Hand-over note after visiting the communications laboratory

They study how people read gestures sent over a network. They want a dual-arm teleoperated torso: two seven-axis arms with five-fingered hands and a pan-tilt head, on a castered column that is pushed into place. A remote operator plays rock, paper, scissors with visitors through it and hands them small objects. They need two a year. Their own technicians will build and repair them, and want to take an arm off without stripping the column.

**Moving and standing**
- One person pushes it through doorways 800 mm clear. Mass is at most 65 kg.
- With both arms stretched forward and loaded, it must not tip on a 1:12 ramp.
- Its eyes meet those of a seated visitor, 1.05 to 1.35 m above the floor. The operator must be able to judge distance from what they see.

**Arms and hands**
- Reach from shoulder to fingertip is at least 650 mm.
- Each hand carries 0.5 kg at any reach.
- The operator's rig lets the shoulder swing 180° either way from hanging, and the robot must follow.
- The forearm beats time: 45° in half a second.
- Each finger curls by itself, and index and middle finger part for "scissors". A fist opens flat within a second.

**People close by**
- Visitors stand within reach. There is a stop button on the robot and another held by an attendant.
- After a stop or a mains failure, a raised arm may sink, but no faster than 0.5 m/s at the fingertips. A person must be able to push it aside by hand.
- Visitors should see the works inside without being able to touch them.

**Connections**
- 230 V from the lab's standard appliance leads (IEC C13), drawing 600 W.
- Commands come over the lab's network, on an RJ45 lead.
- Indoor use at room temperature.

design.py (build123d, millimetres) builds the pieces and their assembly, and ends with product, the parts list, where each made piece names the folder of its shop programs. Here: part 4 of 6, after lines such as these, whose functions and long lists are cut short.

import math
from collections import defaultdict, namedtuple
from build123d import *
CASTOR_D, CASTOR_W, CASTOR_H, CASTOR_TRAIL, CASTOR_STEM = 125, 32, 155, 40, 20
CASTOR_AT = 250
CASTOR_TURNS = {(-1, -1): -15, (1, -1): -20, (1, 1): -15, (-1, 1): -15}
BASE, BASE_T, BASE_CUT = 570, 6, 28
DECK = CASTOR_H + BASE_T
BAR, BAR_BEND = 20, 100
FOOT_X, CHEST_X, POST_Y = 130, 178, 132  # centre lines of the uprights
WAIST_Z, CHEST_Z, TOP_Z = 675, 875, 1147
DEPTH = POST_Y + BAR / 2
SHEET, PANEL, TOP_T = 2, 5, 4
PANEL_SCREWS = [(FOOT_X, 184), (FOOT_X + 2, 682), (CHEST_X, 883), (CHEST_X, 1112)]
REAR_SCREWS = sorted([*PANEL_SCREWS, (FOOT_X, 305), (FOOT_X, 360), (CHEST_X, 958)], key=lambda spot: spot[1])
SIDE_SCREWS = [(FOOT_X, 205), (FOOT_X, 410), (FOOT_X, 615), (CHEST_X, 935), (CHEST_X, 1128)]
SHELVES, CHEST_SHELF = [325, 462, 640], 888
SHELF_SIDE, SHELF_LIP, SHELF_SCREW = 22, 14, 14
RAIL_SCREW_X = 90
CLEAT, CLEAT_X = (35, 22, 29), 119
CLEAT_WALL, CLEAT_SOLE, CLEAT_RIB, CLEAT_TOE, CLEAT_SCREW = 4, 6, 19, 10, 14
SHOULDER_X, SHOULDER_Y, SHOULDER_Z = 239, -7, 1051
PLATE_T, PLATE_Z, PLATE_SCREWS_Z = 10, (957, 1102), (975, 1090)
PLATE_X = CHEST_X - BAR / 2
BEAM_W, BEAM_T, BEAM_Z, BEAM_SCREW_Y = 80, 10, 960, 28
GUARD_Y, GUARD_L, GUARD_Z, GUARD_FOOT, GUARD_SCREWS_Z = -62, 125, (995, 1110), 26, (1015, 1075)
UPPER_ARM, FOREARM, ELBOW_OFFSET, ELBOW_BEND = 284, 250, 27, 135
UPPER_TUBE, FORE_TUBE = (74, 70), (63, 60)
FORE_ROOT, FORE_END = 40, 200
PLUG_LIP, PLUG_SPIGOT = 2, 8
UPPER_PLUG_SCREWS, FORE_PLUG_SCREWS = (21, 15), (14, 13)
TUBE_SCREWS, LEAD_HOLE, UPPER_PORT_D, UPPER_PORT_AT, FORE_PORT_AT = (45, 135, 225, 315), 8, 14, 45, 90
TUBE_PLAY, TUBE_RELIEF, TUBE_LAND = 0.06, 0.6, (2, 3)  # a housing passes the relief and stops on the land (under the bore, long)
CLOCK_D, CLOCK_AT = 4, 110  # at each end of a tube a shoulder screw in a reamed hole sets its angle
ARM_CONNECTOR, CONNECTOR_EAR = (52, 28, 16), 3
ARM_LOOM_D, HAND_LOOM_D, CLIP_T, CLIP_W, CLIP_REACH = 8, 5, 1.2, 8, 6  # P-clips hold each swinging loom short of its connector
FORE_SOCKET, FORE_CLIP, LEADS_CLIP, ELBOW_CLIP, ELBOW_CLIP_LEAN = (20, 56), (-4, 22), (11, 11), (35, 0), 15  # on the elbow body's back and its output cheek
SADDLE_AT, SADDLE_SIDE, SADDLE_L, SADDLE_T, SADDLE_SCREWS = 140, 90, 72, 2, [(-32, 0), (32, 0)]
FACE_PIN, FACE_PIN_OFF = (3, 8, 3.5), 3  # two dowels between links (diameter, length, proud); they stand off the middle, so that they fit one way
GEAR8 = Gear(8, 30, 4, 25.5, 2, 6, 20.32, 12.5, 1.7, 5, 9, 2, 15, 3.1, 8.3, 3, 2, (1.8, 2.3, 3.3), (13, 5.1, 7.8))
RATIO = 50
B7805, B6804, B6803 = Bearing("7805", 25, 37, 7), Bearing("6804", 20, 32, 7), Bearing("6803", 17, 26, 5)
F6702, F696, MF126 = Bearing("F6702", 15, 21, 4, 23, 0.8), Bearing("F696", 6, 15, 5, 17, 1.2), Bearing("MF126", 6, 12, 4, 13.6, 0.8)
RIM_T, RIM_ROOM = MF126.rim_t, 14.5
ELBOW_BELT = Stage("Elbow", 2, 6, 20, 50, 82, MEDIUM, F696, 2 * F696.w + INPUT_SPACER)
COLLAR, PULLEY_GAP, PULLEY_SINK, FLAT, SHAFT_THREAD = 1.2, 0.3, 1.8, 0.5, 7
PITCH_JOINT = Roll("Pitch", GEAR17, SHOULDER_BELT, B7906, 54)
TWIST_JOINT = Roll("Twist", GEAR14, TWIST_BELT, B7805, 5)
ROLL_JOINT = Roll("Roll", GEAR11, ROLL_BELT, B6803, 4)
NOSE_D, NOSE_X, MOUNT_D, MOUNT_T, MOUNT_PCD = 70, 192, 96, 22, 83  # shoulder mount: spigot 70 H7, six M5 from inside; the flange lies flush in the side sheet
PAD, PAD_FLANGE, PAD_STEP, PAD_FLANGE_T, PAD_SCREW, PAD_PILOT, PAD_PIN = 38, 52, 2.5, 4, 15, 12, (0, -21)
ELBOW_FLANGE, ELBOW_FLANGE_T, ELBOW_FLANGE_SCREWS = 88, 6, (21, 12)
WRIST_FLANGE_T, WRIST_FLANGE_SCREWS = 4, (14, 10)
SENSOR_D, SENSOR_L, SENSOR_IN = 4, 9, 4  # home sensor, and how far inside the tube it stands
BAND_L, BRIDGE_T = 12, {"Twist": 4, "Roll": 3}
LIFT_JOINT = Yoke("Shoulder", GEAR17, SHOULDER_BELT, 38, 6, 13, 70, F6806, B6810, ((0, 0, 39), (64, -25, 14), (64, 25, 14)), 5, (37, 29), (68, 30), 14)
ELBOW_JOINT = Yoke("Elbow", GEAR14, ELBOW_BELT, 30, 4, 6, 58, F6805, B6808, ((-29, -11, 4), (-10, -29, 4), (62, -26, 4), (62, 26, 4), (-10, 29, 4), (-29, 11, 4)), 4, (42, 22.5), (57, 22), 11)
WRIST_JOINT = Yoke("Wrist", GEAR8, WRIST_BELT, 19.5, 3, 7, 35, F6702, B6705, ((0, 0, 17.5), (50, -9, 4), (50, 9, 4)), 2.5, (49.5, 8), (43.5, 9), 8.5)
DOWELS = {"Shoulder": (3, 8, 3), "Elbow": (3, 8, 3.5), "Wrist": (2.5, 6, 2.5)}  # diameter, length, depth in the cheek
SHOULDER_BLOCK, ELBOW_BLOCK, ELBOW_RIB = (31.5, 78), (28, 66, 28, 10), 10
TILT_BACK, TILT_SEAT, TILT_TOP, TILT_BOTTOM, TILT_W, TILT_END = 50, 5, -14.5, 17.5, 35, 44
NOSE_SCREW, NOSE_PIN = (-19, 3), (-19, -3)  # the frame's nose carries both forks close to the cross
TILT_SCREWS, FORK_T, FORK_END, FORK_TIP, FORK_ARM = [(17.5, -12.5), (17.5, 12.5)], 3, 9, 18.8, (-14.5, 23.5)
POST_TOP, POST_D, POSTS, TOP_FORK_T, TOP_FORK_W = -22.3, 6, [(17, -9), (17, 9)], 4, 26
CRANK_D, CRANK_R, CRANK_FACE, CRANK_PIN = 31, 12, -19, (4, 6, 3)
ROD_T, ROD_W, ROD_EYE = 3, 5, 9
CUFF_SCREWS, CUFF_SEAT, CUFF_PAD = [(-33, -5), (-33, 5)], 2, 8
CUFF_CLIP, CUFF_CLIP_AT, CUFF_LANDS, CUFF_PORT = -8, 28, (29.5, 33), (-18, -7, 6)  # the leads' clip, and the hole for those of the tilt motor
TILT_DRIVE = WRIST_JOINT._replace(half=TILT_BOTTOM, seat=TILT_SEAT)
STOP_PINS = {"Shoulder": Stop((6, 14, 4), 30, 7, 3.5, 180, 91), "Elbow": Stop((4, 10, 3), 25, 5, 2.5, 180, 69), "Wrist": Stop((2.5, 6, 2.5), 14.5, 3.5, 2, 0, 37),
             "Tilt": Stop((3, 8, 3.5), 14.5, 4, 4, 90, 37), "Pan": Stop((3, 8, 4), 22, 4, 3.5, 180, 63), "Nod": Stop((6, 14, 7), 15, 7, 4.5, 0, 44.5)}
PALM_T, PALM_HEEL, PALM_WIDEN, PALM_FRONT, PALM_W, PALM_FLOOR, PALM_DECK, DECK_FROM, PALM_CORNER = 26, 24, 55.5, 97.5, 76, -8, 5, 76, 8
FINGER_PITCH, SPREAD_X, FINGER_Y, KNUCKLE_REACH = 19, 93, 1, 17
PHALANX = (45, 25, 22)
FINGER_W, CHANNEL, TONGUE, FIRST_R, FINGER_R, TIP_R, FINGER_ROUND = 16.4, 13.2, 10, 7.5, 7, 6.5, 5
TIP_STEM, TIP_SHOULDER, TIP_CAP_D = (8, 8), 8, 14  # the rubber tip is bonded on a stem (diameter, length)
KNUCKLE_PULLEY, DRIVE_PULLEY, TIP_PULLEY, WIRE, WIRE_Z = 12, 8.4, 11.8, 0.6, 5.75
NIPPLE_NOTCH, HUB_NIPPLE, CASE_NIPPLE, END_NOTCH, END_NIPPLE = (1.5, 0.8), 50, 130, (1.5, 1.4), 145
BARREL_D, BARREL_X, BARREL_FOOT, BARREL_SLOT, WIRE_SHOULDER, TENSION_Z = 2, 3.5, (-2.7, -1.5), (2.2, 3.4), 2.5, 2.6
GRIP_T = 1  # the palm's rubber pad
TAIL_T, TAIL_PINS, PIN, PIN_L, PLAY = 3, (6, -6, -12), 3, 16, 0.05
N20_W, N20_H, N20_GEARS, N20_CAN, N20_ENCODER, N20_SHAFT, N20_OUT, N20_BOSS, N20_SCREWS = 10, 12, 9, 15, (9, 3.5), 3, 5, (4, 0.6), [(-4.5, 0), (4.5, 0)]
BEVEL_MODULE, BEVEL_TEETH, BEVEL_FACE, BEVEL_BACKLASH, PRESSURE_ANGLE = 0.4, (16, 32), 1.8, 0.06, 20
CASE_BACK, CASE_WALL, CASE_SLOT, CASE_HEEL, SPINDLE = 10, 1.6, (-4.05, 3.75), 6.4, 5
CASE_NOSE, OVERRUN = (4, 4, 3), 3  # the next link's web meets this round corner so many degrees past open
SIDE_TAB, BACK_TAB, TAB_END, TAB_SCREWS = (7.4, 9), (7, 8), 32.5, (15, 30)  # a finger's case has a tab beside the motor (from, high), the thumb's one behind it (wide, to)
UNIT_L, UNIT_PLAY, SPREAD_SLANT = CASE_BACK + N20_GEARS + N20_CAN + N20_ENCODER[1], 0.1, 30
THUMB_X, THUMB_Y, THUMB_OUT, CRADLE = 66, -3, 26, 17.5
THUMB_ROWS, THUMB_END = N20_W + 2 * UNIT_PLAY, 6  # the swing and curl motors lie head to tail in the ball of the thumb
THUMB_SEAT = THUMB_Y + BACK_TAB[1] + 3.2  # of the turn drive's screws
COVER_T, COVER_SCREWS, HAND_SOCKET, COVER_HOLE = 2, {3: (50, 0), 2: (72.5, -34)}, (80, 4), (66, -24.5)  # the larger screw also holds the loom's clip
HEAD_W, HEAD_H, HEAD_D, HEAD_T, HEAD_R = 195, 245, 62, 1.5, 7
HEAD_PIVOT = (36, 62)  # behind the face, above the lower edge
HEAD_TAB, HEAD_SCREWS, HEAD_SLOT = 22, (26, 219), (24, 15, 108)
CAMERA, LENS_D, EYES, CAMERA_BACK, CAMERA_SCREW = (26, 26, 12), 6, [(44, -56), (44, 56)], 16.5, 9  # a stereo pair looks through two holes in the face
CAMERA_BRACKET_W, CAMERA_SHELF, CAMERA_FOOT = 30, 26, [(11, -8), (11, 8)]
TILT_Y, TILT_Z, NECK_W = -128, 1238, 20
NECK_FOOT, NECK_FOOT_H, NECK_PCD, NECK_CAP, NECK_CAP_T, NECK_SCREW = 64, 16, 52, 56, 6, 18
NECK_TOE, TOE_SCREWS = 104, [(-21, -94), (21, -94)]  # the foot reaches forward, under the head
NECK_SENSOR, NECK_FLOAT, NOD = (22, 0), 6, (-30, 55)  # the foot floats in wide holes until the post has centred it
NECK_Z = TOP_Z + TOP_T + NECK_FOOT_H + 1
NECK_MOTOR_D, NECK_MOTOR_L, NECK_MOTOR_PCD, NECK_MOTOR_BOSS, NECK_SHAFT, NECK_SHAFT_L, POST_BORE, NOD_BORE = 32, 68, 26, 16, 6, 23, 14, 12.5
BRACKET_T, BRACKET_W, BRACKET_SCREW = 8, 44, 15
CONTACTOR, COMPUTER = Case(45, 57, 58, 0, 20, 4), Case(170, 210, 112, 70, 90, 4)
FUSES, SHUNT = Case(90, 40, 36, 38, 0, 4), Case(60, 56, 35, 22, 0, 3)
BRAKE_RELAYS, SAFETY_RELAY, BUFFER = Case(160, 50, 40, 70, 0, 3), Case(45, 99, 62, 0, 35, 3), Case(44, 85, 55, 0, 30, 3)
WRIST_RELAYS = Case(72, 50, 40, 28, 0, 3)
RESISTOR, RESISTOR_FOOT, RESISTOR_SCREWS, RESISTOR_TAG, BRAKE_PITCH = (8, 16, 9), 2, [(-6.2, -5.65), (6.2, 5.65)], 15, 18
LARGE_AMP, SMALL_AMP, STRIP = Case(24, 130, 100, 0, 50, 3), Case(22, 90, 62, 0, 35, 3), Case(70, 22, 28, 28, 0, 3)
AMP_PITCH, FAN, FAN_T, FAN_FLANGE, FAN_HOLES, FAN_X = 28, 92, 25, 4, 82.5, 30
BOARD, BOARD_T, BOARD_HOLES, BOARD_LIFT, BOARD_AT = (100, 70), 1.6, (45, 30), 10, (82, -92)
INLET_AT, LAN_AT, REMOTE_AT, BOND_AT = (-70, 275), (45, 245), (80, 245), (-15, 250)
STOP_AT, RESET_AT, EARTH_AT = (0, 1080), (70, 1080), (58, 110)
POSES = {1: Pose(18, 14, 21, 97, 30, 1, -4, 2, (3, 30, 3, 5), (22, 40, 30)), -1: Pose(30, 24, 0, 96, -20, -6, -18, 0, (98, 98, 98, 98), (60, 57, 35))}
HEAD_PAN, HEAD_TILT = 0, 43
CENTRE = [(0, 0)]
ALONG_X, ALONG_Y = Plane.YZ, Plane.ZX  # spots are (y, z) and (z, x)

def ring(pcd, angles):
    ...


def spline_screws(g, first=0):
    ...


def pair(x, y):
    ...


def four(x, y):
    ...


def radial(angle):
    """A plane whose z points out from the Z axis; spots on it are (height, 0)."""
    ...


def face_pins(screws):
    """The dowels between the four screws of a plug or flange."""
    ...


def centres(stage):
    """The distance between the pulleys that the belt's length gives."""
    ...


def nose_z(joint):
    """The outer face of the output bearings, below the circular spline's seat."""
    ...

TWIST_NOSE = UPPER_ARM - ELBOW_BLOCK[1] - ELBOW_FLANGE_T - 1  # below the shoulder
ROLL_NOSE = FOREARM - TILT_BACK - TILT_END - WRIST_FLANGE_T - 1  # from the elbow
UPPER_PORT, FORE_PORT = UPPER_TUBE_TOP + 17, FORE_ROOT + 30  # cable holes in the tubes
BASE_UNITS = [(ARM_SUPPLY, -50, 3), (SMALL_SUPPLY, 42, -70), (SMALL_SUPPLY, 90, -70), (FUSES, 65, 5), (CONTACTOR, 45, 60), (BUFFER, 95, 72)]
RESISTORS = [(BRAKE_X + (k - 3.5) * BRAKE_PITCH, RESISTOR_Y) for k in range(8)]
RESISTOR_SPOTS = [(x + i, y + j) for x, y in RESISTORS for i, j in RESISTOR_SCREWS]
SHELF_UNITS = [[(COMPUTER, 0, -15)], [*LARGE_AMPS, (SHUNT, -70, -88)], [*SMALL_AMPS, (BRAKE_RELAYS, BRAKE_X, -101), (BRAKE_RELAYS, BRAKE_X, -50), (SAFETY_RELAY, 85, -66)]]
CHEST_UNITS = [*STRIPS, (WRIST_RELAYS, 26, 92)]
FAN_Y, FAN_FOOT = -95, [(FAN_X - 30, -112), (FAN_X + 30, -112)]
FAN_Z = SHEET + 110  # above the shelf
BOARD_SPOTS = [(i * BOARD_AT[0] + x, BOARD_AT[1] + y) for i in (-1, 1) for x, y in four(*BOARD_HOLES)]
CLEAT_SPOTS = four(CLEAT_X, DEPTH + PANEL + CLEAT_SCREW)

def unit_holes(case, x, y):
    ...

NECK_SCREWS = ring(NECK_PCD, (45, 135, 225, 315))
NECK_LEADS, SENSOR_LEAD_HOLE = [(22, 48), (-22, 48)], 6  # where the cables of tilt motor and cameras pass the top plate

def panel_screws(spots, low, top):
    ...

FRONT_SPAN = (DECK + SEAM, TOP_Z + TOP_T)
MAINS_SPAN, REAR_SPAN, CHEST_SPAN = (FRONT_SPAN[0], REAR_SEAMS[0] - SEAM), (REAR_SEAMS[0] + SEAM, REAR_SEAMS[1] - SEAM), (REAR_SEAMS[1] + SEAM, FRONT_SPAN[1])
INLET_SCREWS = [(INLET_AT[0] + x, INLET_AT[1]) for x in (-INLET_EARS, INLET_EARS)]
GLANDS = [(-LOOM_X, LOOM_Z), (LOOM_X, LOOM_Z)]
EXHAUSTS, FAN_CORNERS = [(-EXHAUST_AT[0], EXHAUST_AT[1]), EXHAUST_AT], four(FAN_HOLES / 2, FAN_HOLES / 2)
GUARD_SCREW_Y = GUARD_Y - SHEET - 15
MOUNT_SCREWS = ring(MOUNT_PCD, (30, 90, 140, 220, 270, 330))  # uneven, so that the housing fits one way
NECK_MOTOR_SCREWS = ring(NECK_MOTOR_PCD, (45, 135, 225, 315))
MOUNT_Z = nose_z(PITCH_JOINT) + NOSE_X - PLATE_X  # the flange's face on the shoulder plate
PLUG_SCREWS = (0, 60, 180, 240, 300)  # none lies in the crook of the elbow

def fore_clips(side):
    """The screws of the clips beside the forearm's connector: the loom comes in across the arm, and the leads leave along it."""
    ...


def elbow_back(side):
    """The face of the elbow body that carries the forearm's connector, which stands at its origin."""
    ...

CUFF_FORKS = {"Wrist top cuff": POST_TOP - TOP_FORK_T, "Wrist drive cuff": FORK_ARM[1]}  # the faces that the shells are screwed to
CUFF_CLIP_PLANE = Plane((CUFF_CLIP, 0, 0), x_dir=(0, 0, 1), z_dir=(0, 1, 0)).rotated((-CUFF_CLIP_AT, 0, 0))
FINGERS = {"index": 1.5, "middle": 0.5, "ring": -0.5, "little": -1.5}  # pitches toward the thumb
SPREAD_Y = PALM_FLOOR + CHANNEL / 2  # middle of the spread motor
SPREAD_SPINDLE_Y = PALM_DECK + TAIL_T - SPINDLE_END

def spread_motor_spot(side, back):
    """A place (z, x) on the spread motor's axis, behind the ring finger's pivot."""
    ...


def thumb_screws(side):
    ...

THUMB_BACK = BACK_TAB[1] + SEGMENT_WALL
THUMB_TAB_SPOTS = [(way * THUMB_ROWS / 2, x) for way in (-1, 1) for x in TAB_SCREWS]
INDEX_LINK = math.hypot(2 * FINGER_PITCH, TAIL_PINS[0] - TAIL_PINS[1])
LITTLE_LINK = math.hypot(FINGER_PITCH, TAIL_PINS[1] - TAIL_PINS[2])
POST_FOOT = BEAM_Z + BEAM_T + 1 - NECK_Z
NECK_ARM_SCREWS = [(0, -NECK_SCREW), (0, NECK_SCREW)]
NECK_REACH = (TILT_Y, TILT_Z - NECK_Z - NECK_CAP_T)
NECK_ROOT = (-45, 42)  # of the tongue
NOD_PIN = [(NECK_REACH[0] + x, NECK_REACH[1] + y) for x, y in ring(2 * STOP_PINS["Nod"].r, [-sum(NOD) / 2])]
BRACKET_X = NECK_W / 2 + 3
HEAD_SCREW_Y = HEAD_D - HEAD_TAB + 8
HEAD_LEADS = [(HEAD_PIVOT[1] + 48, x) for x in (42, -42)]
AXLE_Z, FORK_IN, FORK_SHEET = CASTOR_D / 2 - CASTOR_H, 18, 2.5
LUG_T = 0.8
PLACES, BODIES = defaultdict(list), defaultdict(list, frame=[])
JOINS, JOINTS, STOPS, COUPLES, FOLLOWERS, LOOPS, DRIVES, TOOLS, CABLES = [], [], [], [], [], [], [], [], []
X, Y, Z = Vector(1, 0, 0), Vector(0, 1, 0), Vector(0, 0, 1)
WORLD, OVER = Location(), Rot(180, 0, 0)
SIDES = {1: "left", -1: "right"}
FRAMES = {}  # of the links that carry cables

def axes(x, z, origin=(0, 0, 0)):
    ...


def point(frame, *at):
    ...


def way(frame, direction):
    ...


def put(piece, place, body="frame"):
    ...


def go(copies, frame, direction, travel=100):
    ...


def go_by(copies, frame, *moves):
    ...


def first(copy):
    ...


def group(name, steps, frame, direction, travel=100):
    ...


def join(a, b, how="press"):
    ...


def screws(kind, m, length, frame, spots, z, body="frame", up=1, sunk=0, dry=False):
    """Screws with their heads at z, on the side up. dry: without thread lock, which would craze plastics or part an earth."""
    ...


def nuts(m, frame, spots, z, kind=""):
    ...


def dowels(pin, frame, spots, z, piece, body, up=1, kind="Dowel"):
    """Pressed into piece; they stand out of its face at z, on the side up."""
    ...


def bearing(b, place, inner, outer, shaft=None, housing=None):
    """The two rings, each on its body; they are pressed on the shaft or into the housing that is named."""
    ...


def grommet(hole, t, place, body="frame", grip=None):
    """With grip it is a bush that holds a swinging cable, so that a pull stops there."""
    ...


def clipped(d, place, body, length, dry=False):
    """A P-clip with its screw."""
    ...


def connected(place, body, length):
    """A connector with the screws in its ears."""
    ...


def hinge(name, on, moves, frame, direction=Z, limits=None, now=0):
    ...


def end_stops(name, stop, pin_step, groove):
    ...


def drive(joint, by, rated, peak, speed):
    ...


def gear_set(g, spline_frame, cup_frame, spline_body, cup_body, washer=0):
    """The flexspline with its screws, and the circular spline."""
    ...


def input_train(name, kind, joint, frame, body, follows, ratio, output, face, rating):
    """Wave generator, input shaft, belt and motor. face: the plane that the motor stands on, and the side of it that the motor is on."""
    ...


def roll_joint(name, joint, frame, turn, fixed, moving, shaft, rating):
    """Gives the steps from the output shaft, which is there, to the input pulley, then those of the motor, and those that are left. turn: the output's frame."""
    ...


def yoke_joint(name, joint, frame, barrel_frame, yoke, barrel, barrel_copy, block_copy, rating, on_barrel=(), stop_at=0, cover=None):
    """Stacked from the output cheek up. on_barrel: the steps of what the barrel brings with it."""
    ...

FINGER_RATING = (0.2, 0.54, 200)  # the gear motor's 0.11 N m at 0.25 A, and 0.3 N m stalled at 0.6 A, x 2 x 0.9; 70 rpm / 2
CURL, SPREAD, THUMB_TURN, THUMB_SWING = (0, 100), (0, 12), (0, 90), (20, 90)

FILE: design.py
def finger_drive(name, kind, place, angle, holder, output):
    """The drive of the last hinge. Its case stands on the body holder, and its spindle, on the body output, is turned by angle.
    Gives the case, the wheel and the pulley, and the steps that build it on the bench."""
    ratio, rotor = BEVEL_TEETH[1] / BEVEL_TEETH[0], f"{name} pinion"
    sense = round(Vector(JOINTS[-1]["axis"]).dot(Vector(way(place, Z)))) * (1 if JOINTS[-1]["on"] == holder else -1)
    face, turn = place * ALONG_X.offset(-CASE_BACK).location, place * Rot(0, 0, angle)
    spun = face * Rot(0, 0, 180 / BEVEL_TEETH[0] - ratio * angle)
    case, motor = put(f"{kind} gear case", place, holder), [put("Finger motor", face, holder), put("Finger motor shaft", spun, rotor)]
    pinion, wheel, pulley = put("Bevel pinion", spun * Pos(0, 0, CASE_BACK) * OVER, rotor), put("Bevel wheel", turn * OVER, output), put("Wire pulley", turn, output)
    join(pinion, motor[1], "glue")  # the flat drives it; retaining compound holds it on, as the gearbox bears no press
    hinge(rotor, holder, rotor, face)
    COUPLES.append({"follows": rotor, "drive": name, "ratio": -ratio * sense, "between": [pinion, wheel]})
    drive(name, motor, *FINGER_RATING)
    return case, wheel, pulley, [first(case), go(motor, face, -Z, 30), screws("Cap", 1.6, 3, face, N20_SCREWS, CASE_WALL, holder, sunk=15), go(pinion, face, Z, 20), go(wheel, face, Z, 20)]


def keyed(place, body, piece, kind="Finger"):
    join(spindle := put(f"{kind} spindle", place, body), piece)
    return go(spindle, place, Z, 20)


def pinned(place, body, piece):
    join(pin := put(f"Dowel {PIN}x{PIN_L}", place * Pos(0, 0, -PIN_L / 2), body), piece)
    return go(pin, place, Z, 20)


def tensioner(anchor, body):
    """The set screw behind a wire's barrel; it is turned from the palm side, with the finger open."""
    return screws("Set", 2, 4, anchor * ALONG_Y.location, [(TENSION_Z, BARREL_X)], -BARREL_D / 2 - 4, body, -1)


def rigged(wire, nipple_at, driver, anchor, pulley, driven):
    """Lays a wire with its middle nipple, which is on the body driver, and its two ends, which are in the pulley of the body driven."""
    ends = [put("Wire end nipple", anchor * Rot(0, 0, END_NIPPLE) * Pos((pulley - END_NOTCH[1]) / 2, 0, WIRE_Z), driven), put("Wire barrel", anchor, driven)]
    return {"put": [wire, put("Wire nipple", nipple_at, driver), *ends], "in_place": "threaded"}


def digit(name, kind, frame, curl):
    """The drive of a first segment, the two outer segments, and the wire that takes the tip along."""
    one, two, three = (f"{name} {part}" for part in ("first", "middle", "tip"))
    FRAMES[one], head = frame, frame * Pos(PHALANX[0], 0, 0)
    middle = head * Rot(0, 0, -curl)
    share = DRIVE_PULLEY / TIP_PULLEY
    tip = middle * Pos(PHALANX[1], 0, 0) * Rot(0, 0, -curl * share)
    second, third = put("Middle segment", middle, two), put("Fingertip", tip, three)
    hinge(f"{name} curl", one, two, head, -Z, CURL, curl)
    case, _, pulley, steps = finger_drive(f"{name} curl", kind, head, -curl, one, two)
    hinge(three, two, three, tip, -Z, (-2, CURL[1] * share + 2), curl * share)
    wire = put("Tip wire", middle * Pos(0, 0, -WIRE_Z), two)
    # The wires are crossed, but one pulley of each is fast on the link before, so all joints bend the same way
    COUPLES.append({"follows": three, "drive": f"{name} curl", "between": [third, case], "belt": wire})
    STOPS.append({"joint": f"{name} curl", "at": -OVERRUN - curl, "between": [second, case]})
    join(cap := put("Rubber tip", tip * ALONG_X.offset(TIP_SHOULDER).location, three), third, "glue")
    anchor = tip * Rot(0, 180, 0)
    steps += [go(second, middle, X, 30), go(pulley, middle, -Y, 20), keyed(middle, two, second),
              *group(three, [first(third), go(cap, tip, X, 15), tensioner(anchor, three)], tip, X, 25), pinned(tip, three, third),
              rigged(wire, head * Pos(0, 0, -WIRE_Z) * Rot(0, 0, CASE_NIPPLE), one, anchor, TIP_PULLEY, three)]
    return pulley, steps


def spread_angles(ring_angle):
    """Where the two links put the index and the little finger; angles lead away from the thumb."""
    pin = lambda finger, along, a: Vector(along * math.cos(math.radians(a)), FINGERS[finger] * FINGER_PITCH - along * math.sin(math.radians(a)))
    angles = {"ring": ring_angle, "middle": 0}
    for finger, along, source, length in (("index", TAIL_PINS[0], TAIL_PINS[1], INDEX_LINK), ("little", TAIL_PINS[1], TAIL_PINS[2], LITTLE_LINK)):
        angles[finger] = min((a / 100 for a in range(-3500, 3500)), key=lambda a: abs((pin(finger, along, a) - pin("ring", source, ring_angle)).length - length))
    return angles


def hand(side, frame, body, palm_copy, pose):
    s, back = SIDES[side], frame * ALONG_Y.location
    angles, widest, steps, tails = spread_angles(pose.spread), spread_angles(SPREAD[1]), [], {}
    for (finger, k), curl in zip(FINGERS.items(), pose.curls):
        name, pivot = f"{s} {finger}", frame * Pos(SPREAD_X, FINGER_Y, side * k * FINGER_PITCH)
        tails[finger] = tail = pivot * Rot(0, side * angles[finger], 0)
        root, carrier, share = tail * Pos(KNUCKLE_REACH, 0, 0), body if finger == "middle" else f"{name} knuckle", DRIVE_PULLEY / KNUCKLE_PULLEY
        if finger != "middle":
            limits = SPREAD if finger == "ring" else sorted((-math.copysign(1, widest[finger]), 1.05 * widest[finger]))
            hinge(f"{name} spread", body, carrier, pivot, side * Y, limits, angles[finger])
        if finger == "ring":
            lying, turn = pivot * Pos(0, SPREAD_Y - FINGER_Y, 0) * Rot(0, -side * SPREAD_SLANT, 0) * Rot(-90, 0, 0), side * (SPREAD_SLANT + angles[finger])
            _, _, washer, unit = finger_drive(f"{name} spread", "Finger", lying, turn, body, carrier)
            steps[:0] = [*group(f"{name} spread", unit, frame, Y, 30), screws("Cap", 1.6, 4, back, [spread_motor_spot(side, b) for b in TAB_SCREWS], PALM_FLOOR - 2.6, body, -1)]
        base, bent = put({"middle": "Middle knuckle", "ring": "Ring knuckle"}.get(finger, "Knuckle"), root, carrier), root * Rot(0, 0, -curl * share)
        hinge(f"{name} first", carrier, f"{name} first", root, -Z, (-1, CURL[1] * share + 2), curl * share)
        hub, parts = digit(name, "Finger", bent, curl)
        parts += [go(put("First finger segment", bent, f"{name} first"), bent, -X, 45),
                  screws("Countersunk", 1.6, 3, bent, [(PHALANX[0] - b, 0) for b in TAB_SCREWS], -FINGER_W / 2, f"{name} first", -1)]
        wire = put("Knuckle wire", bent * Pos(0, 0, WIRE_Z), f"{name} first")
        COUPLES.append({"follows": f"{name} first", "drive": f"{name} curl", "between": [base, hub], "belt": wire})
        parts += [*group(f"{name} knuckle", [first(base), tensioner(root, carrier)], root, -X, 40), pinned(root, carrier, base),
                  rigged(wire, bent * Pos(PHALANX[0], 0, WIRE_Z) * Rot(0, 0, HUB_NIPPLE - curl), f"{name} middle", root, KNUCKLE_PULLEY, carrier)]
        on_tail = tail * ALONG_Y.location
        steps += group(name, parts, tail, X, 60)
        if finger == "ring":
            steps += [go_by([washer], lying, (-20, 0, 0), (0, 0, 20)), keyed(lying * Pos(0, 0, SPREAD_SPINDLE_Y - SPREAD_Y) * Rot(0, 0, turn), carrier, base, "Spread"),
                      go(put("Spread pivot screw", on_tail * Pos(0, 0, PALM_FLOOR - FINGER_Y), body), frame, Y, 30)]
        elif finger == "middle":
            steps.append(screws("Cap", 2, 8, on_tail, [(0, x) for x in TAIL_PINS[1:]], FINGER_R, body))
        else:
            steps.append(go(put("Knuckle pivot screw", on_tail * Pos(0, 0, PALM_DECK - FINGER_Y), body), frame, Y, 15))
    for finger, along, source in (("index", TAIL_PINS[0], TAIL_PINS[1]), ("little", TAIL_PINS[1], TAIL_PINS[2])):
        name, ends = f"{s} {finger} link", [tails[f] * Pos(x, FINGER_R, 0) * ALONG_Y.location for f, x in (("ring", source), (finger, along))]
        link = put(f"{finger.title()} link", axes(ends[1].position - ends[0].position, way(frame, Y), point(ends[0], 0, 0, 0.1)), name)
        hinge(name, f"{s} ring knuckle", name, ends[0])
        LOOPS.append({"between": [name, f"{s} {finger} knuckle"], "at": point(ends[1], 0, 0, 0), "axis": way(frame, Y)})
        steps += [go(link, frame, Y, 20), go([put("Link screw", end, f"{s} {f} knuckle") for end, f in zip(ends, ("ring", finger))], frame, Y, 15)]

    turn, swing, curl = pose.thumb
    name, root = f"{s} thumb", frame * axes(side * Z, X, (THUMB_X, THUMB_Y, side * THUMB_OUT))
    link, one, upright = f"{name} cradle", f"{name} first", OVER if side > 0 else Location()
    FRAMES[link] = turned_root = root * Rot(0, 0, side * turn)
    ball = turned_root * Pos(CRADLE, 0, 0) * ALONG_Y.location
    swung, cradle = ball * Rot(0, 0, swing), put("Thumb cradle", turned_root, link)
    backward, shell = swung * Rot(0, 180, 0), swung * Pos(0, 0, side * THUMB_ROWS / 2)
    opened = {f"{s} {finger} curl": -angle for finger, angle in zip(FINGERS, pose.curls)}  # the thumb has its whole range on an open hand
    hinge(f"{name} turn", body, link, root, side * Z, THUMB_TURN, turn)
    JOINTS[-1]["after"] = opened
    turn_case, _, turn_washer, turn_drive = finger_drive(f"{name} turn", "Thumb", root * upright, -turn, body, link)
    hinge(f"{name} swing", link, one, ball, Z, THUMB_SWING, swing)
    JOINTS[-1]["after"] = opened
    swing_case, _, swing_washer, swing_drive = finger_drive(f"{name} swing", "Thumb", backward, swing - 90, one, link)
    _, thumb = digit(name, "Thumb", swung * Pos(0, 0, side * THUMB_ROWS), curl)
    JOINTS[-3]["after"] = opened | {f"{name} swing": 70 - swing}
    STOPS.append({"joint": f"{name} turn", "at": THUMB_TURN[0] - OVERRUN - turn, "between": [cradle, turn_case]})
    STOPS.append({"joint": f"{name} swing", "at": THUMB_SWING[1] + OVERRUN - swing, "between": [swing_case, cradle]})
    swing_drive += [go(cradle, turned_root, -X, 30), go(swing_washer, turned_root, -Z, 20), keyed(backward * Rot(0, 0, swing - 90), link, cradle),
                    *group(f"{name} turn", turn_drive, turned_root, -X, 30), go(turn_washer, turned_root, -side * Y, 20), keyed(turned_root * upright, link, cradle)]
    thumb += [go(put("First thumb segment", shell, one), shell, Y, 30), *group(f"{name} swing", swing_drive, shell, -Y, 30),
              screws("Countersunk", 1.6, 3, shell * ALONG_Y.location, THUMB_TAB_SPOTS, THUMB_BACK, one)]
    steps += [*group(name, thumb, frame, side * Z, 60), screws("Cap", 1.6, 5, back, thumb_screws(side), THUMB_SEAT, body, sunk=5)]
    cover = put("Hand cover", frame * axes(side * Z, side * Y, (0, PALM_T / 2 + COVER_T * (side < 0), 0)), body)
    on_cover = lambda x, z: back * Pos(side * z, x, PALM_T / 2 + COVER_T) * Rot(0, 0, 90 - side * 90)
    join(pad := put("Palm pad", frame * axes(side * Z, side * Y, (0, -PALM_T / 2 - GRIP_T * (side > 0), 0)), body), palm_copy, "glue")
    steps.insert(3, go(pad, frame, -Y, 20))  # over the spread drive's screws
    TOOLS.append({"on": palm_copy, "at": point(frame, SPREAD_X - 8, -PALM_T / 2, 0), "payload_kg": 0.5})
    return steps + [go(cover, frame, Y, 30), screws("Cap", 2, 6, on_cover(*COVER_SCREWS[2]), CENTRE, 0, body), *clipped(HAND_LOOM_D, on_cover(*COVER_SCREWS[3]), body, 10),
                    grommet(LEAD_HOLE, COVER_T, on_cover(*COVER_HOLE) * Pos(0, 0, -COVER_T), body), *connected(on_cover(*HAND_SOCKET), body, 5)]


# Rated and peak torque, and speed. Rated lies within the motor's lasting torque x belt x 50 x 0.75, and within the reducer's
# lasting mean. Each amplifier gives the peak's current for two seconds, and then folds back to its motor's lasting current.
SHOULDER_RATING, TWIST_RATING, ELBOW_RATING, ROLL_RATING, WRIST_RATING = (20, 34, 260), (5.2, 10, 390), (5.4, 12, 390), (1.05, 3, 600), (1.3, 3, 310)

def arm(side):
    """Gives the steps of the pitch motor, and those of the arm, which is built on the bench with its closed pitch gear and plugged into the chest."""
    s, pose = SIDES[side], POSES[side]
    shoulder, upper, elbow, forearm, wrist, crank, cross, palm_body = (f"{s} {b}" for b in ("shoulder", "upper arm", "elbow", "forearm", "wrist", "wrist crank", "wrist cross", "hand"))
    f0 = Pos(side * SHOULDER_X, SHOULDER_Y, SHOULDER_Z)
    f1 = f0 * Rot(-pose.pitch, 0, 0)
    f2 = f1 * Rot(0, -side * pose.lift, 0)
    f3 = f2 * Rot(0, 0, -side * pose.twist)
    f4 = f3 * Pos(0, 0, -UPPER_ARM) * Rot(-pose.elbow, 0, 0)
    fore = f4 * Pos(0, ELBOW_OFFSET, 0)
    f5 = fore * Rot(0, 0, 90 - side * pose.roll)
    f6 = f5 * Pos(0, 0, -FOREARM) * Rot(0, pose.tilt, 0)
    f7 = f6 * Rot(side * pose.wrist, 0, 0)

    # J1
    into_chest = axes(-Z, -side * X, (side * (NOSE_X + nose_z(PITCH_JOINT) - SHOULDER_X), 0, 0))
    hinge(f"{s} shoulder pitch", "frame", shoulder, f0, -X, (-180, 180), pose.pitch)
    shaft = put("Pitch shaft", f1 * into_chest * Rot(0, 0, 90 + side * 90), shoulder)
    pitch_gear, pitch_motor, pitch_belt = roll_joint(f"{s} shoulder pitch", PITCH_JOINT, f0 * into_chest, f1 * into_chest, "frame", shoulder, shaft, SHOULDER_RATING)

    # J2
    yoke, barrel = f2 * axes(-Z, Y), f1 * axes(-side * X, Y)
    barrel_copy, pad = put("Shoulder barrel", barrel, shoulder), barrel * ALONG_X.location
    on_pad = [dowels(FACE_PIN, pad, [PAD_PIN], PAD, barrel_copy, shoulder), go(shaft, barrel, X), screws("Cap", 4, 10, pad, four(PAD_SCREW, PAD_SCREW), PAD + PAD_FLANGE_T, shoulder)]
    hinge(f"{s} shoulder lift", shoulder, upper, f1, -side * Y, (0, 180), pose.lift)
    block_copy, plug = put("Shoulder block", yoke, upper), yoke * ALONG_X.offset(SHOULDER_BLOCK[1]).location
    steps = yoke_joint(f"{s} shoulder lift", LIFT_JOINT, yoke, barrel, upper, shoulder, barrel_copy, block_copy, SHOULDER_RATING, on_pad)
    steps += [screws("Set", 6, 6, yoke, CENTRE, -LIFT_JOINT.half - LIFT_JOINT.cheek + 0.5, upper, -1), *pitch_gear, *plugged("Upper arm plug", plug, UPPER_PLUG_SCREWS, block_copy, upper)]

    # J3 and J4
    twist_seat = Pos(0, 0, -TWIST_NOSE - nose_z(TWIST_JOINT))
    yoke, barrel, flange = f3 * axes(Z, side * X, (0, 0, -UPPER_ARM)), f4 * axes(-Z, side * X), f3 * twist_seat * Rot(0, 0, 90)
    hinge(f"{s} upper arm twist", upper, elbow, f2, -side * Z, (-180, 180), pose.twist)
    shaft = put("Elbow flange shaft", flange, elbow)
    twist = sum(roll_joint(f"{s} upper arm twist", TWIST_JOINT, f2 * twist_seat, flange, upper, elbow, shaft, TWIST_RATING), [])
    hinge(f"{s} elbow", elbow, forearm, f4, -X, (0, ELBOW_BEND), pose.elbow)
    block_copy, lug = put("Elbow block", yoke, elbow), put(f"{s.title()} elbow body", barrel, forearm)
    lower = yoke_joint(f"{s} elbow", ELBOW_JOINT, yoke, barrel, elbow, forearm, lug, block_copy, ELBOW_RATING, stop_at=side * ELBOW_BEND / 2, cover=f"{s.title()} elbow cover")
    socket = barrel * elbow_back(side).location
    lower += [*connected(socket, forearm, 6), *[step for at, turn in zip(fore_clips(side), (0, -side * 90)) for step in clipped(ARM_LOOM_D, socket * Pos(*at) * Rot(0, 0, turn), forearm, 8)],
              *clipped(ARM_LOOM_D, yoke * Pos(*ELBOW_CLIP, -ELBOW_JOINT.half - ELBOW_JOINT.cheek) * Rot(0, 0, -side * (90 + ELBOW_CLIP_LEAN)) * OVER, elbow, 6)]
    root, back = fore * axes(-X, -Z, (0, 0, -FORE_ROOT)), nose_z(TWIST_JOINT) - 1
    lower += [grommet(LEAD_HOLE, ELBOW_JOINT.cheek, yoke * Pos(centres(ELBOW_BELT), 0, -ELBOW_JOINT.half) * OVER, elbow, 3),
              dowels(FACE_PIN, flange, face_pins(ELBOW_FLANGE_SCREWS), back - ELBOW_FLANGE_T, block_copy, elbow), go(shaft, f3, Z, 30),
              screws("Countersunk", 4, 12, flange, four(*ELBOW_FLANGE_SCREWS), back, elbow), *twist, *plugged("Forearm plug", root, FORE_PLUG_SCREWS, lug, forearm)]

    # J5, J6 and J7
    roll_seat = Pos(0, 0, -ROLL_NOSE - nose_z(ROLL_JOINT))
    flange, back = f5 * roll_seat, nose_z(ROLL_JOINT) - 1
    hinge(f"{s} forearm twist", forearm, wrist, fore, -side * Z, (-180, 180), pose.roll)
    shaft = put("Wrist flange shaft", flange, wrist)
    roll = sum(roll_joint(f"{s} forearm twist", ROLL_JOINT, fore * roll_seat * axes(-Y, Z), flange, forearm, wrist, shaft, ROLL_RATING), [])
    tilt, name = f5 * axes(Z, Y, (0, 0, TILT_BACK - FOREARM)), f"{s} wrist tilt"
    hinge(name, wrist, cross, f6, Y, (-35, 35), pose.tilt)
    yoke, barrel = f7 * axes(-Z, X), f6 * axes(-Z, X)
    hinge(f"{s} wrist pitch", cross, palm_body, f6, side * X, (-35, 35), pose.wrist)
    palm_frame = yoke * (OVER if side > 0 else Location())
    cross_copy, palm_copy = put("Wrist cross", barrel, cross), put(f"{s.title()} palm", palm_frame, palm_body)
    lever_pin = dowels(CRANK_PIN, barrel * ALONG_Y.location, [(-CRANK_R, 0)], CRANK_FACE, cross_copy, cross, -1, "Crank pin")
    hand_steps = yoke_joint(f"{s} wrist pitch", WRIST_JOINT, yoke, barrel, palm_body, cross, cross_copy, palm_copy, WRIST_RATING, [lever_pin])
    hand_steps += hand(side, palm_frame, palm_body, palm_copy, pose)
    turn, rod = tilt * Rot(0, 0, pose.tilt), f"{s} wrist rod"
    eye = turn * Pos(0, -CRANK_R, (CRANK_FACE + POST_TOP - ROD_T) / 2) * Rot(0, 0, 180 - pose.tilt)
    hinge(crank, wrist, crank, tilt, Z, (-36, 36), pose.tilt)
    hinge(rod, cross, rod, eye * Pos(TILT_BACK, 0, 0))
    LOOPS.append({"between": [rod, crank], "at": point(eye, 0, 0, 0), "axis": way(tilt, Z)})
    frame_copy, crank_copy, stop = put("Wrist frame", tilt, wrist), put("Wrist crank", turn, crank), STOP_PINS["Tilt"]
    stop_pin = dowels(stop.pin, tilt, ring(2 * stop.r, [stop.middle]), TILT_TOP, frame_copy, wrist, -1)
    end_stops(name, stop, stop_pin, crank_copy)
    seat_at, top = tilt * Pos(0, 0, TILT_SEAT), TILT_BOTTOM + FORK_T
    cup, _, gears = gear_set(GEAR8, seat_at * Rot(0, 0, 30), turn * Pos(0, 0, TILT_SEAT), wrist, crank)
    wave, mount, pulley, belt = input_train(name, "Wrist", TILT_DRIVE, seat_at, wrist, crank, -RATIO, cup, (TILT_BOTTOM - TILT_SEAT, FORK_T, -1), WRIST_RATING)
    on_top = lambda x, inner, journal: bearing(MF126, tilt * Pos(x, 0, POST_TOP + RIM_T) * OVER, inner, wrist, journal)
    crank_steps = [first(crank_copy), dowels(CRANK_PIN, turn, [(0, -CRANK_R)], CRANK_FACE, crank_copy, crank, -1, "Crank pin"), go(bearing(F6702, tilt * Pos(0, 0, TILT_TOP), crank, wrist, crank_copy), tilt, Z, 20),
                   go(on_top(0, crank, crank_copy), tilt, -Z, 20)]
    nose_pins = [dowels(DOWELS["Wrist"], tilt, [NOSE_PIN], z, frame_copy, wrist, up) for z, up in ((TILT_BOTTOM, 1), (POST_TOP, -1))]
    wrist_steps = [first(frame_copy), stop_pin, *nose_pins, *group(crank, crank_steps, tilt, -Z, 20), *gears,
                   screws("Cap", 2, 8, seat_at, spline_screws(GEAR8, 30), GEAR8.w, wrist), *wave, *group(palm_body, hand_steps, tilt, -X),
                   go(bearing(MF126, tilt * Pos(-TILT_BACK, 0, FORK_TIP - RIM_T), cross, wrist, cross_copy), tilt, Z, 20), *group(f"{name} motor", [first(put("Wrist drive fork", tilt, wrist)), *mount], tilt, Z, 60),
                   screws("Countersunk", 2.5, 8, tilt, TILT_SCREWS, top, wrist), screws("Countersunk", 2.5, 12, tilt, [NOSE_SCREW], FORK_ARM[1], wrist), *pulley, belt,
                   go(on_top(-TILT_BACK, cross, cross_copy), tilt, -Z, 20), go(put("Wrist rod", eye, rod), tilt, -Z, 20),
                   go(put("Wrist top fork", tilt, wrist), tilt, -Z, 20), screws("Countersunk", 2.5, 10, tilt, [*POSTS, NOSE_SCREW], POST_TOP - TOP_FORK_T, wrist, -1),
                   dowels(FACE_PIN, flange, face_pins(WRIST_FLANGE_SCREWS), back - WRIST_FLANGE_T, frame_copy, wrist), go(shaft, f5, Z, 30),
                   screws("Countersunk", 3, 10, flange, four(*WRIST_FLANGE_SCREWS), back, wrist), *roll]
    for piece, fork in CUFF_FORKS.items():
        up, shell, (inner, outer) = int(math.copysign(1, fork)), put(piece, tilt, wrist), [tilt * CUFF_CLIP_PLANE.offset(land).location for land in CUFF_LANDS]
        if up < 0:
            wrist_steps += group(f"{s} cuff", [first(shell), *clipped(ARM_LOOM_D, outer, wrist, 10, dry=True), go(put("Nut M3", inner * OVER, wrist), inner, -Z, 10)], tilt, -Z, 40)
        else:
            wrist_steps.append(go(shell, tilt, Z, 40))
        wrist_steps.append(screws("Cap", 2, 5, tilt, CUFF_SCREWS, fork + up * CUFF_SEAT, wrist, up, sunk=5))

    # Each tube goes over its motor first, so that the leads are fed out of the port from its open end; then it goes onto its plug.
    wrist_steps += [go(put("Forearm tube", root, forearm), root, -Z, 170), *tube_screws(root, FORE_TUBE, ROLL_NOSE - FORE_ROOT - BAND_L / 2, TUBE_SCREWS, forearm),
                    grommet(LEAD_HOLE, 2, root * radial(FORE_PORT_AT).location * Pos(FORE_PORT - FORE_ROOT, 0, FORE_TUBE[0] / 2 - 2), forearm)]
    lower += [*group(wrist, wrist_steps, root, Z, 30), *tube_screws(root, FORE_TUBE, PLUG_LIP + PLUG_SPIGOT / 2, PLUG_SCREWS, forearm),
              go(put("Upper arm tube", plug, upper), plug, -Z, 140), *tube_screws(plug, UPPER_TUBE, TWIST_NOSE - SHOULDER_BLOCK[1] - BAND_L / 2, TUBE_SCREWS, upper),
              grommet(UPPER_PORT_D, 3, plug * radial(UPPER_PORT_AT).location * Pos(UPPER_PORT - SHOULDER_BLOCK[1], 0, UPPER_TUBE[0] / 2 - 3), upper, 5)]
    saddle = f2 * radial(SADDLE_SIDE).location * Pos(-SADDLE_AT, 0, UPPER_TUBE[0] / 2)
    steps += [*group(f"{s} lower arm", lower, plug, Z, 30), *tube_screws(plug, UPPER_TUBE, PLUG_LIP + PLUG_SPIGOT / 2, PLUG_SCREWS, upper), go(put("Connector saddle", saddle, upper), saddle, Z, 30),
              go(put("Arm connector", saddle * Pos(0, 0, SADDLE_T), upper), saddle, Z, 30), screws("Button", 3, 8, saddle, SADDLE_SCREWS, SADDLE_T + CONNECTOR_EAR, upper, dry=True)]
    FRAMES.update({upper: f2, elbow: f3 * Pos(0, 0, -UPPER_ARM), forearm: fore, wrist: f5, palm_body: palm_frame})
    mount = screws("Cap", 5, 20, f0 * into_chest, MOUNT_SCREWS, MOUNT_Z + PLATE_T)["put"]
    return pitch_motor, [*group(f"{s} arm", steps, f0, side * X, 150), go_by(mount, WORLD, -side * 135 * X, 200 * Y), *pitch_belt]


def plugged(piece, frame, spots, onto, body):
    return [dowels(FACE_PIN, frame, face_pins(spots), 0, onto, body), go(put(piece, frame, body), frame, Z, 30), screws("Cap", 4, 12, frame, four(*spots), PLUG_LIP + PLUG_SPIGOT - 4.5, body)]


def tube_screws(frame, tube, z, angles, body):
    clock = frame * radial(CLOCK_AT).location * Pos(z, 0, (tube[1] - TUBE_PLAY) / 2)
    return [go(put("Clocking screw", clock, body), clock, Z, 15), *[screws("Button", 3, 6, frame * radial(angle).location, [(z, 0)], tube[0] / 2, body) for angle in angles]]


UNIT_NAMES = {SHUNT: "Shunt regulator", COMPUTER: "Control computer", LARGE_AMP: "Large amplifier", SMALL_AMP: "Small amplifier", STRIP: "Terminal block",
              BRAKE_RELAYS: "Brake relays", SAFETY_RELAY: "Safety relay", WRIST_RELAYS: "Wrist relays"}


def units(listed, floor, t, names=None):
    copies = [put(names[k] if names else UNIT_NAMES[case], floor * Pos(x, y, t)) for k, (case, x, y) in enumerate(listed)]
    return [go(copies, floor, Z, 150), *[screws("Button", case.m, t + 6, floor, unit_holes(case, x, y), 0, up=-1) for case, x, y in listed]]


def earthed(place, length):
    """A lug on a toothed washer, with a screw of its own."""
    return [go(put("Earth lock washer", place), place, Z, 20), go(put("Earth lug", place * Pos(0, 0, LUG_T)), place, Z, 20), screws("Cap", 4, length, place, CENTRE, 2 * LUG_T, dry=True)]


def fan_screws(fan, wall, length):
    """From behind a wall, through the fan's near flange and into nuts."""
    return [screws("Button", 4, length, fan, FAN_CORNERS, -wall, up=-1, dry=True), *[go_by([put("Nut M4", fan * Pos(x, y, FAN_FLANGE))], fan, (0, 0, length - wall - 2), (0, y / 2, 0)) for x, y in FAN_CORNERS]]


def column():
    base = Pos(0, 0, CASTOR_H)
    steps = [first(put("Base plate", base))]
    steps += units(BASE_UNITS, base, BASE_T, ["Arm supply", "Hand supply", "Logic supply", "Fuse block", "Contactor", "Buffer module"])
    steps += earthed(Pos(*EARTH_AT, DECK), 8)
    for (i, j), angle in CASTOR_TURNS.items():
        name, place = f"castor {len(PLACES['Castor head']) + 1}", base * Pos(i * CASTOR_AT, j * CASTOR_AT, 0) * Rot(0, 0, angle)
        axle = place * Pos(CASTOR_TRAIL, 0, AXLE_Z) * Rot(90, 0, 0)
        steps.append(go([put("Castor head", place), put("Castor fork", place, f"{name} fork"), put("Castor hub", axle, f"{name} wheel"), put("Castor tyre", axle, f"{name} wheel")], base, -Z, 40))
        hinge(f"{name} swivel", "frame", f"{name} fork", place)
        hinge(f"{name} wheel", f"{name} fork", f"{name} wheel", axle)
    steps += [nuts(12, base, four(CASTOR_AT, CASTOR_AT), BASE_T, ", thread lock"), go([put("Upright", Rot(0, 0, a) * Pos(0, y, 0)) for a in (0, 180) for y in (-POST_Y, POST_Y)], WORLD, Z),
              screws("Cap", 8, 20, base, four(FOOT_X, POST_Y), 0, up=-1)]
    for name, z, listed in zip(("Computer shelf", "Amplifier shelf", "Waist shelf", "Chest shelf"), (*SHELVES, CHEST_SHELF), (*SHELF_UNITS, CHEST_UNITS)):
        floor, half = Pos(0, 0, z), PLATE_X if z == CHEST_SHELF else FOOT_X - BAR / 2
        sheet = put(name, floor)
        loaded = [first(sheet), *units(listed, floor, SHEET)]
        if name == "Amplifier shelf":
            fan = floor * Pos(FAN_X, FAN_Y, FAN_Z) * ALONG_Y.location
            loaded += [go(put("Fan bracket", floor), floor, Z), screws("Button", 4, 8, floor, FAN_FOOT, 0, up=-1), nuts(4, floor, FAN_FOOT, 2 * SHEET), go(put("Fan", fan), floor, Z), *fan_screws(fan, SHEET, 10)]
        if name == "Waist shelf":
            loaded += [go([put("Brake resistor", floor * Pos(x, y, SHEET)) for x, y in RESISTORS], floor, Z), screws("Cap", 2, 5, floor, RESISTOR_SPOTS, SHEET + RESISTOR_FOOT)]
        if name == "Chest shelf":
            standoffs = [put("Standoff", floor * Pos(x, y, 0)) for x, y in BOARD_SPOTS]
            JOINS.extend([standoff, sheet, "press"] for standoff in standoffs)
            loaded += [go(standoffs, floor, -Z, 20), go([put("Hand driver board", floor * Pos(i * BOARD_AT[0], BOARD_AT[1], SHEET + BOARD_LIFT)) for i in (1, -1)], floor, Z, 30),
                       screws("Button", 3, 6, floor, BOARD_SPOTS, SHEET + BOARD_LIFT + BOARD_T)]
        steps += group(name.lower(), loaded, WORLD, -Y, 300)
        steps += [screws("Button", 4, 10, ALONG_X.location, [(y, z + SHELF_SCREW) for y in (-POST_Y, POST_Y)], i * (half - SHEET), up=-i) for i in (1, -1)]
    return steps


def neck():
    """Gives the steps of the shoulder beam with the pan motor, and those of the top plate, neck and head."""
    pan = Pos(0, 0, NECK_Z) * Rot(0, 0, HEAD_PAN)
    under, arm_frame = Pos(0, 0, BEAM_Z), pan * Pos(0, 0, NECK_CAP_T) * ALONG_X.location
    pan_motor = [put("Neck motor", under), put("Neck motor shaft", under * Rot(0, 0, HEAD_PAN + 90), "neck")]
    hinge("neck pan", "frame", "neck", pan, Z, (-60, 60), HEAD_PAN)
    drive("neck pan", pan_motor, 2, 4, 90)
    beam = [first(put("Shoulder beam", under)), go(pan_motor, WORLD, -Z, 40), screws("Cap", 3, 12, under, NECK_MOTOR_SCREWS, BEAM_T - 4)]
    for i in (1, -1):
        beam += [go(put("Shoulder plate", ALONG_X.offset(i * PLATE_X - PLATE_T * (i > 0)).location), WORLD, i * X, 30),
                 screws("Cap", 5, 20, ALONG_X.location, [(y, BEAM_Z + BEAM_T / 2) for y in (-BEAM_SCREW_Y, BEAM_SCREW_Y)], i * PLATE_X, up=i)]
    beam = group("shoulder beam", beam, WORLD, Z, 300)
    beam += [screws("Cap", 6, 25, ALONG_X.location, [(y, z) for y in (-POST_Y, POST_Y) for z in PLATE_SCREWS_Z], i * (PLATE_X - PLATE_T), up=-i) for i in (1, -1)]

    axis = pan * Pos(0, TILT_Y, TILT_Z - NECK_Z)
    head = axis * Rot(-HEAD_TILT, 0, 0) * Pos(0, -HEAD_PIVOT[0], -HEAD_PIVOT[1])
    brackets = axis * Rot(-HEAD_TILT, 0, 0) * ALONG_X.location
    hinge("neck tilt", "neck", "head", axis, -X, NOD, HEAD_TILT)
    face_at = Pos(BRACKET_X + BRACKET_T, 0, 0)
    tilt_motor = [put("Neck motor", brackets * Pos(0, 0, BRACKET_X + BRACKET_T) * OVER, "head"), put("Neck motor shaft", axis * face_at * axes(-Y, -X), "neck")]
    drive("neck tilt", tilt_motor, 2, 4, 90)
    FRAMES["head"] = head
    back, arm_copy, pin = put("Head back", head, "head"), put("Neck arm", arm_frame, "neck"), put("Dowel 6x14", axis * axes(Y, -X) * Pos(0, 0, 3), "neck")
    join(pin, arm_copy)
    post = put("Neck post", pan, "neck")
    inside = HEAD_W / 2 - 2 * HEAD_T
    on_face = head * ALONG_Y.location
    steps = [first(back), *[grommet(LEAD_HOLE, HEAD_T, on_face * Pos(*at, HEAD_D - HEAD_T), "head", 3) for at in HEAD_LEADS]]
    for i in (1, -1):
        clinched = [put("Clinch nut", head * axes(Y, -i * X, (i * inside, HEAD_SCREW_Y, z)), "head") for z in HEAD_SCREWS]
        JOINS.extend([nut, back, "press"] for nut in clinched)
        steps.append(go_by(clinched, head, (-i * 10, 0, 0), (0, -80, 0)))
    cameras = []
    for z, x in EYES:
        bracket, beside = put("Camera bracket", head * Pos(x, 0, 0), "head"), on_face * Pos(0, x, 0)
        clinched = [put("Clinch nut", beside * Pos(*at, HEAD_D - HEAD_T - SHEET) * OVER, "head") for at in CAMERA_FOOT]
        JOINS.extend([nut, bracket, "press"] for nut in clinched)
        unit = [first(bracket), go(clinched, head, -Y, 10), go(put("Camera", beside * Pos(z, 0, CAMERA_BACK) * OVER, "head"), head, -Y, 20),
                screws("Cap", 2, 5, beside, pair(z, CAMERA_SCREW), CAMERA_BACK + SHEET, "head")]
        cameras += [*group(f"camera {len(PLACES['Camera'])}", unit, head, -Y), screws("Button", 3, 6, beside, CAMERA_FOOT, HEAD_D, "head")]
    mount, idler = brackets * Pos(0, 0, BRACKET_X), bearing(MF126, brackets * Pos(0, 0, RIM_T - BRACKET_X) * OVER, "neck", "head")
    support = put("Tilt bearing bracket", brackets * Pos(0, 0, -BRACKET_X - BRACKET_T), "head")
    join(idler[1], support)
    roof, foot, stop = Pos(0, 0, TOP_Z), Pos(0, 0, TOP_Z + TOP_T), STOP_PINS["Pan"]
    foot_copy, sensor = put("Neck foot", foot), put("Home sensor", foot * Pos(*NECK_SENSOR, NECK_FOOT_H - SENSOR_L))
    join(sensor, foot_copy, "glue")
    join(dot := put("Home dot", pan * Pos(*NECK_SENSOR, 0), "neck"), post, "glue")
    nod_pin, pan_pin = dowels(STOP_PINS["Nod"].pin, arm_frame, NOD_PIN, -NECK_W / 2, arm_copy, "neck", -1), dowels(stop.pin, pan, ring(2 * stop.r, [stop.middle]), 0, post, "neck", -1)
    end_stops("neck tilt", STOP_PINS["Nod"], nod_pin, support)
    end_stops("neck pan", stop, pan_pin, foot_copy)
    steps += [go(arm_copy, arm_frame, Vector(NECK_ROOT) - Vector(NECK_REACH), 60), go(pin, head, -X, 20), nod_pin,
              *group("tilt motor", [first(put("Tilt motor bracket", mount, "head")), go(tilt_motor, mount, Z, 40), screws("Cap", 3, 10, mount, NECK_MOTOR_SCREWS, 4, "head", -1)], head, X, 30),
              *group("tilt bearing", [first(support), go(idler, head, X, 20)], head, -X, 30),
              screws("Button", 4, 8, on_face, [(HEAD_PIVOT[1] + z, x) for z, x in four(BRACKET_SCREW, BRACKET_X + BRACKET_T / 2)], HEAD_D, "head"),
              screws("Set", 4, 6, axis * axes(X, -Y), [(4, 0)], NECK_SHAFT / 2 - FLAT + 6, "neck"), *cameras, go(put("Head face", head, "head"), head, -Y),
              *[screws("Button", 3, 6, head * ALONG_X.location, [(HEAD_SCREW_Y, z) for z in HEAD_SCREWS], i * HEAD_W / 2, "head", i) for i in (1, -1)],
              go(post, pan, -Z, 30), screws("Countersunk", 4, 12, pan, NECK_ARM_SCREWS, 0, "neck", -1), pan_pin, go(dot, pan, -Z, 20),
              go(bearing(B6804, foot * Pos(0, 0, NECK_FOOT_H - B6804.w), "neck", "frame", post), WORLD, -Z, 210), *group("neck foot", [first(foot_copy), go(sensor, WORLD, Z, 20)], WORLD, -Z, 210)]
    top = [first(put("Top plate", roof)), *[grommet(LEAD_HOLE, TOP_T, roof * Pos(*at, 0)) for at in NECK_LEADS], grommet(SENSOR_LEAD_HOLE, TOP_T, roof * Pos(*NECK_SENSOR, 0)),
           go([put("Top rail", Pos(0, y, TOP_Z - BAR)) for y in (-POST_Y, POST_Y)], WORLD, -Z, 30), screws("Countersunk", 4, 12, roof, four(RAIL_SCREW_X, POST_Y), TOP_T)]
    return beam, [*group("top plate", top, WORLD, Z), screws("Countersunk", 4, 12, roof, four(CHEST_X, POST_Y), TOP_T), *group("head", steps, WORLD, Z, 230),
                  screws("Set", 4, 6, pan * radial(90).location, [(POST_FOOT + 6, 0)], NECK_SHAFT / 2 - FLAT + 6, "neck"),
                  go_by(screws("Flange", 4, 12, roof, NECK_SCREWS, 0, up=-1)["put"], WORLD, -36 * Z, 170 * Y),
                  screws("Flange", 4, 20, foot, TOE_SCREWS, NECK_FOOT_H)]


def side_sheets():
    steps = []
    for side, s in SIDES.items():
        place = Rot(0, 0, 90 - side * 90)
        steps.append(go(put(f"{s.title()} side sheet", place), place, X))
        steps += [screws("Button", 4, 10, place * ALONG_X.location, [(y, z) for y in (-POST_Y, POST_Y)], x + BAR / 2 + SHEET) for x, z in SIDE_SCREWS]
    return steps


def guards():
    steps = []
    for i in (1, -1):
        guard = Pos(i * (PLATE_X - PLATE_T), 0, sum(GUARD_SCREWS_Z) / 2) * Rot(0, 90 - i * 90, 0)
        steps += [go(put("Shoulder guard", guard), WORLD, Z, 180), screws("Button", 4, 10, ALONG_X.location, [(GUARD_SCREW_Y, z) for z in GUARD_SCREWS_Z], i * (PLATE_X - PLATE_T - SHEET), up=-i)]
    return steps

def covers():
    front, rear = Plane.XZ.offset(DEPTH).location, Plane.XZ.offset(-DEPTH - PANEL).location
    fitted = lambda *fittings: go([put(name, rear * Pos(*at, 0) * OVER) for name, at in fittings], rear, -Z, 60)
    low = [first(put("Mains plate", rear)), fitted(("Mains inlet", INLET_AT), ("Remote stop socket", REMOTE_AT), ("Network socket", LAN_AT)), screws("Button", 3, 12, rear, INLET_SCREWS, -2.5, up=-1, dry=True),
           nuts(3, rear, INLET_SCREWS, PANEL), nuts(20, rear, [LAN_AT, REMOTE_AT], PANEL), *earthed(rear * Pos(*BOND_AT, PANEL), 6)]
    high = [first(put("Chest plate", rear))]
    for at in EXHAUSTS:
        fan = rear * Pos(*at, PANEL)
        high += [go(put("Fan", fan * Pos(0, 0, FAN_T) * OVER), rear, Z), *fan_screws(fan, PANEL, 16)]
    high += [fitted(("Stop button", STOP_AT), ("Reset button", RESET_AT), *[("Cable gland", at) for at in GLANDS]), nuts(22, rear, [STOP_AT, RESET_AT], PANEL), nuts(20, rear, GLANDS, PANEL)]
    lowest = panel_screws(PANEL_SCREWS[:1], *FRONT_SPAN)
    cleats = [go([put("Foot cleat", turn * Pos(x, DEPTH + PANEL, DECK)) for x in (-CLEAT_X, CLEAT_X)], turn, Y, 30) for turn in (WORLD, Rot(0, 0, 180))]
    return [*group("mains plate", low, WORLD, Y), screws("Button", 4, 12, rear, panel_screws(REAR_SCREWS[1:], *MAINS_SPAN), 0, up=-1),
            *group("chest plate", high, WORLD, Y), screws("Button", 4, 12, rear, panel_screws(REAR_SCREWS, *CHEST_SPAN), 0, up=-1),
            go(put("Rear panel", rear), WORLD, Y), screws("Flange", 4, 12, rear, panel_screws(REAR_SCREWS, *REAR_SPAN), 0, up=-1, dry=True),
            go_by([put("Front panel", front)], WORLD, -65 * Y, 1250 * Z), screws("Flange", 4, 12, front, panel_screws(PANEL_SCREWS[1:], *FRONT_SPAN), PANEL, dry=True),
            *cleats, screws("Cap", 6, 12, Pos(0, 0, DECK), CLEAT_SPOTS, CLEAT_SOLE, sunk=CLEAT[2]),
            screws("Button", 4, 16, front, lowest, PANEL + CLEAT_WALL, dry=True), screws("Button", 4, 16, rear, lowest, -CLEAT_WALL, up=-1, dry=True)]


def lay_out():
    steps = column()
    beam, head = neck()
    (left_motor, left_arm), (right_motor, right_arm) = arm(1), arm(-1)
    return steps + beam + left_motor + right_motor + side_sheets() + left_arm + right_arm + guards() + head + covers()


def copies(piece, shape):
    return [place * shape for place in PLACES[piece]]


# ---------------------------------------------------------------- cables inside the column and the links

PALE, RED, DARK_LEAD, GREY, EARTH = "#e4dcc0 plastic", "#b0302a plastic", "black plastic", "grey plastic", "#8fb020 plastic"
RISER_Y = 110  # the looms climb through the shelves' slots


def via(body, *corners):
    """Corners of a cable's way, in the frame of the link that carries them."""
    return [(body, (FRAMES.get(body, WORLD) * Pos(*corner)).position) for corner in corners]
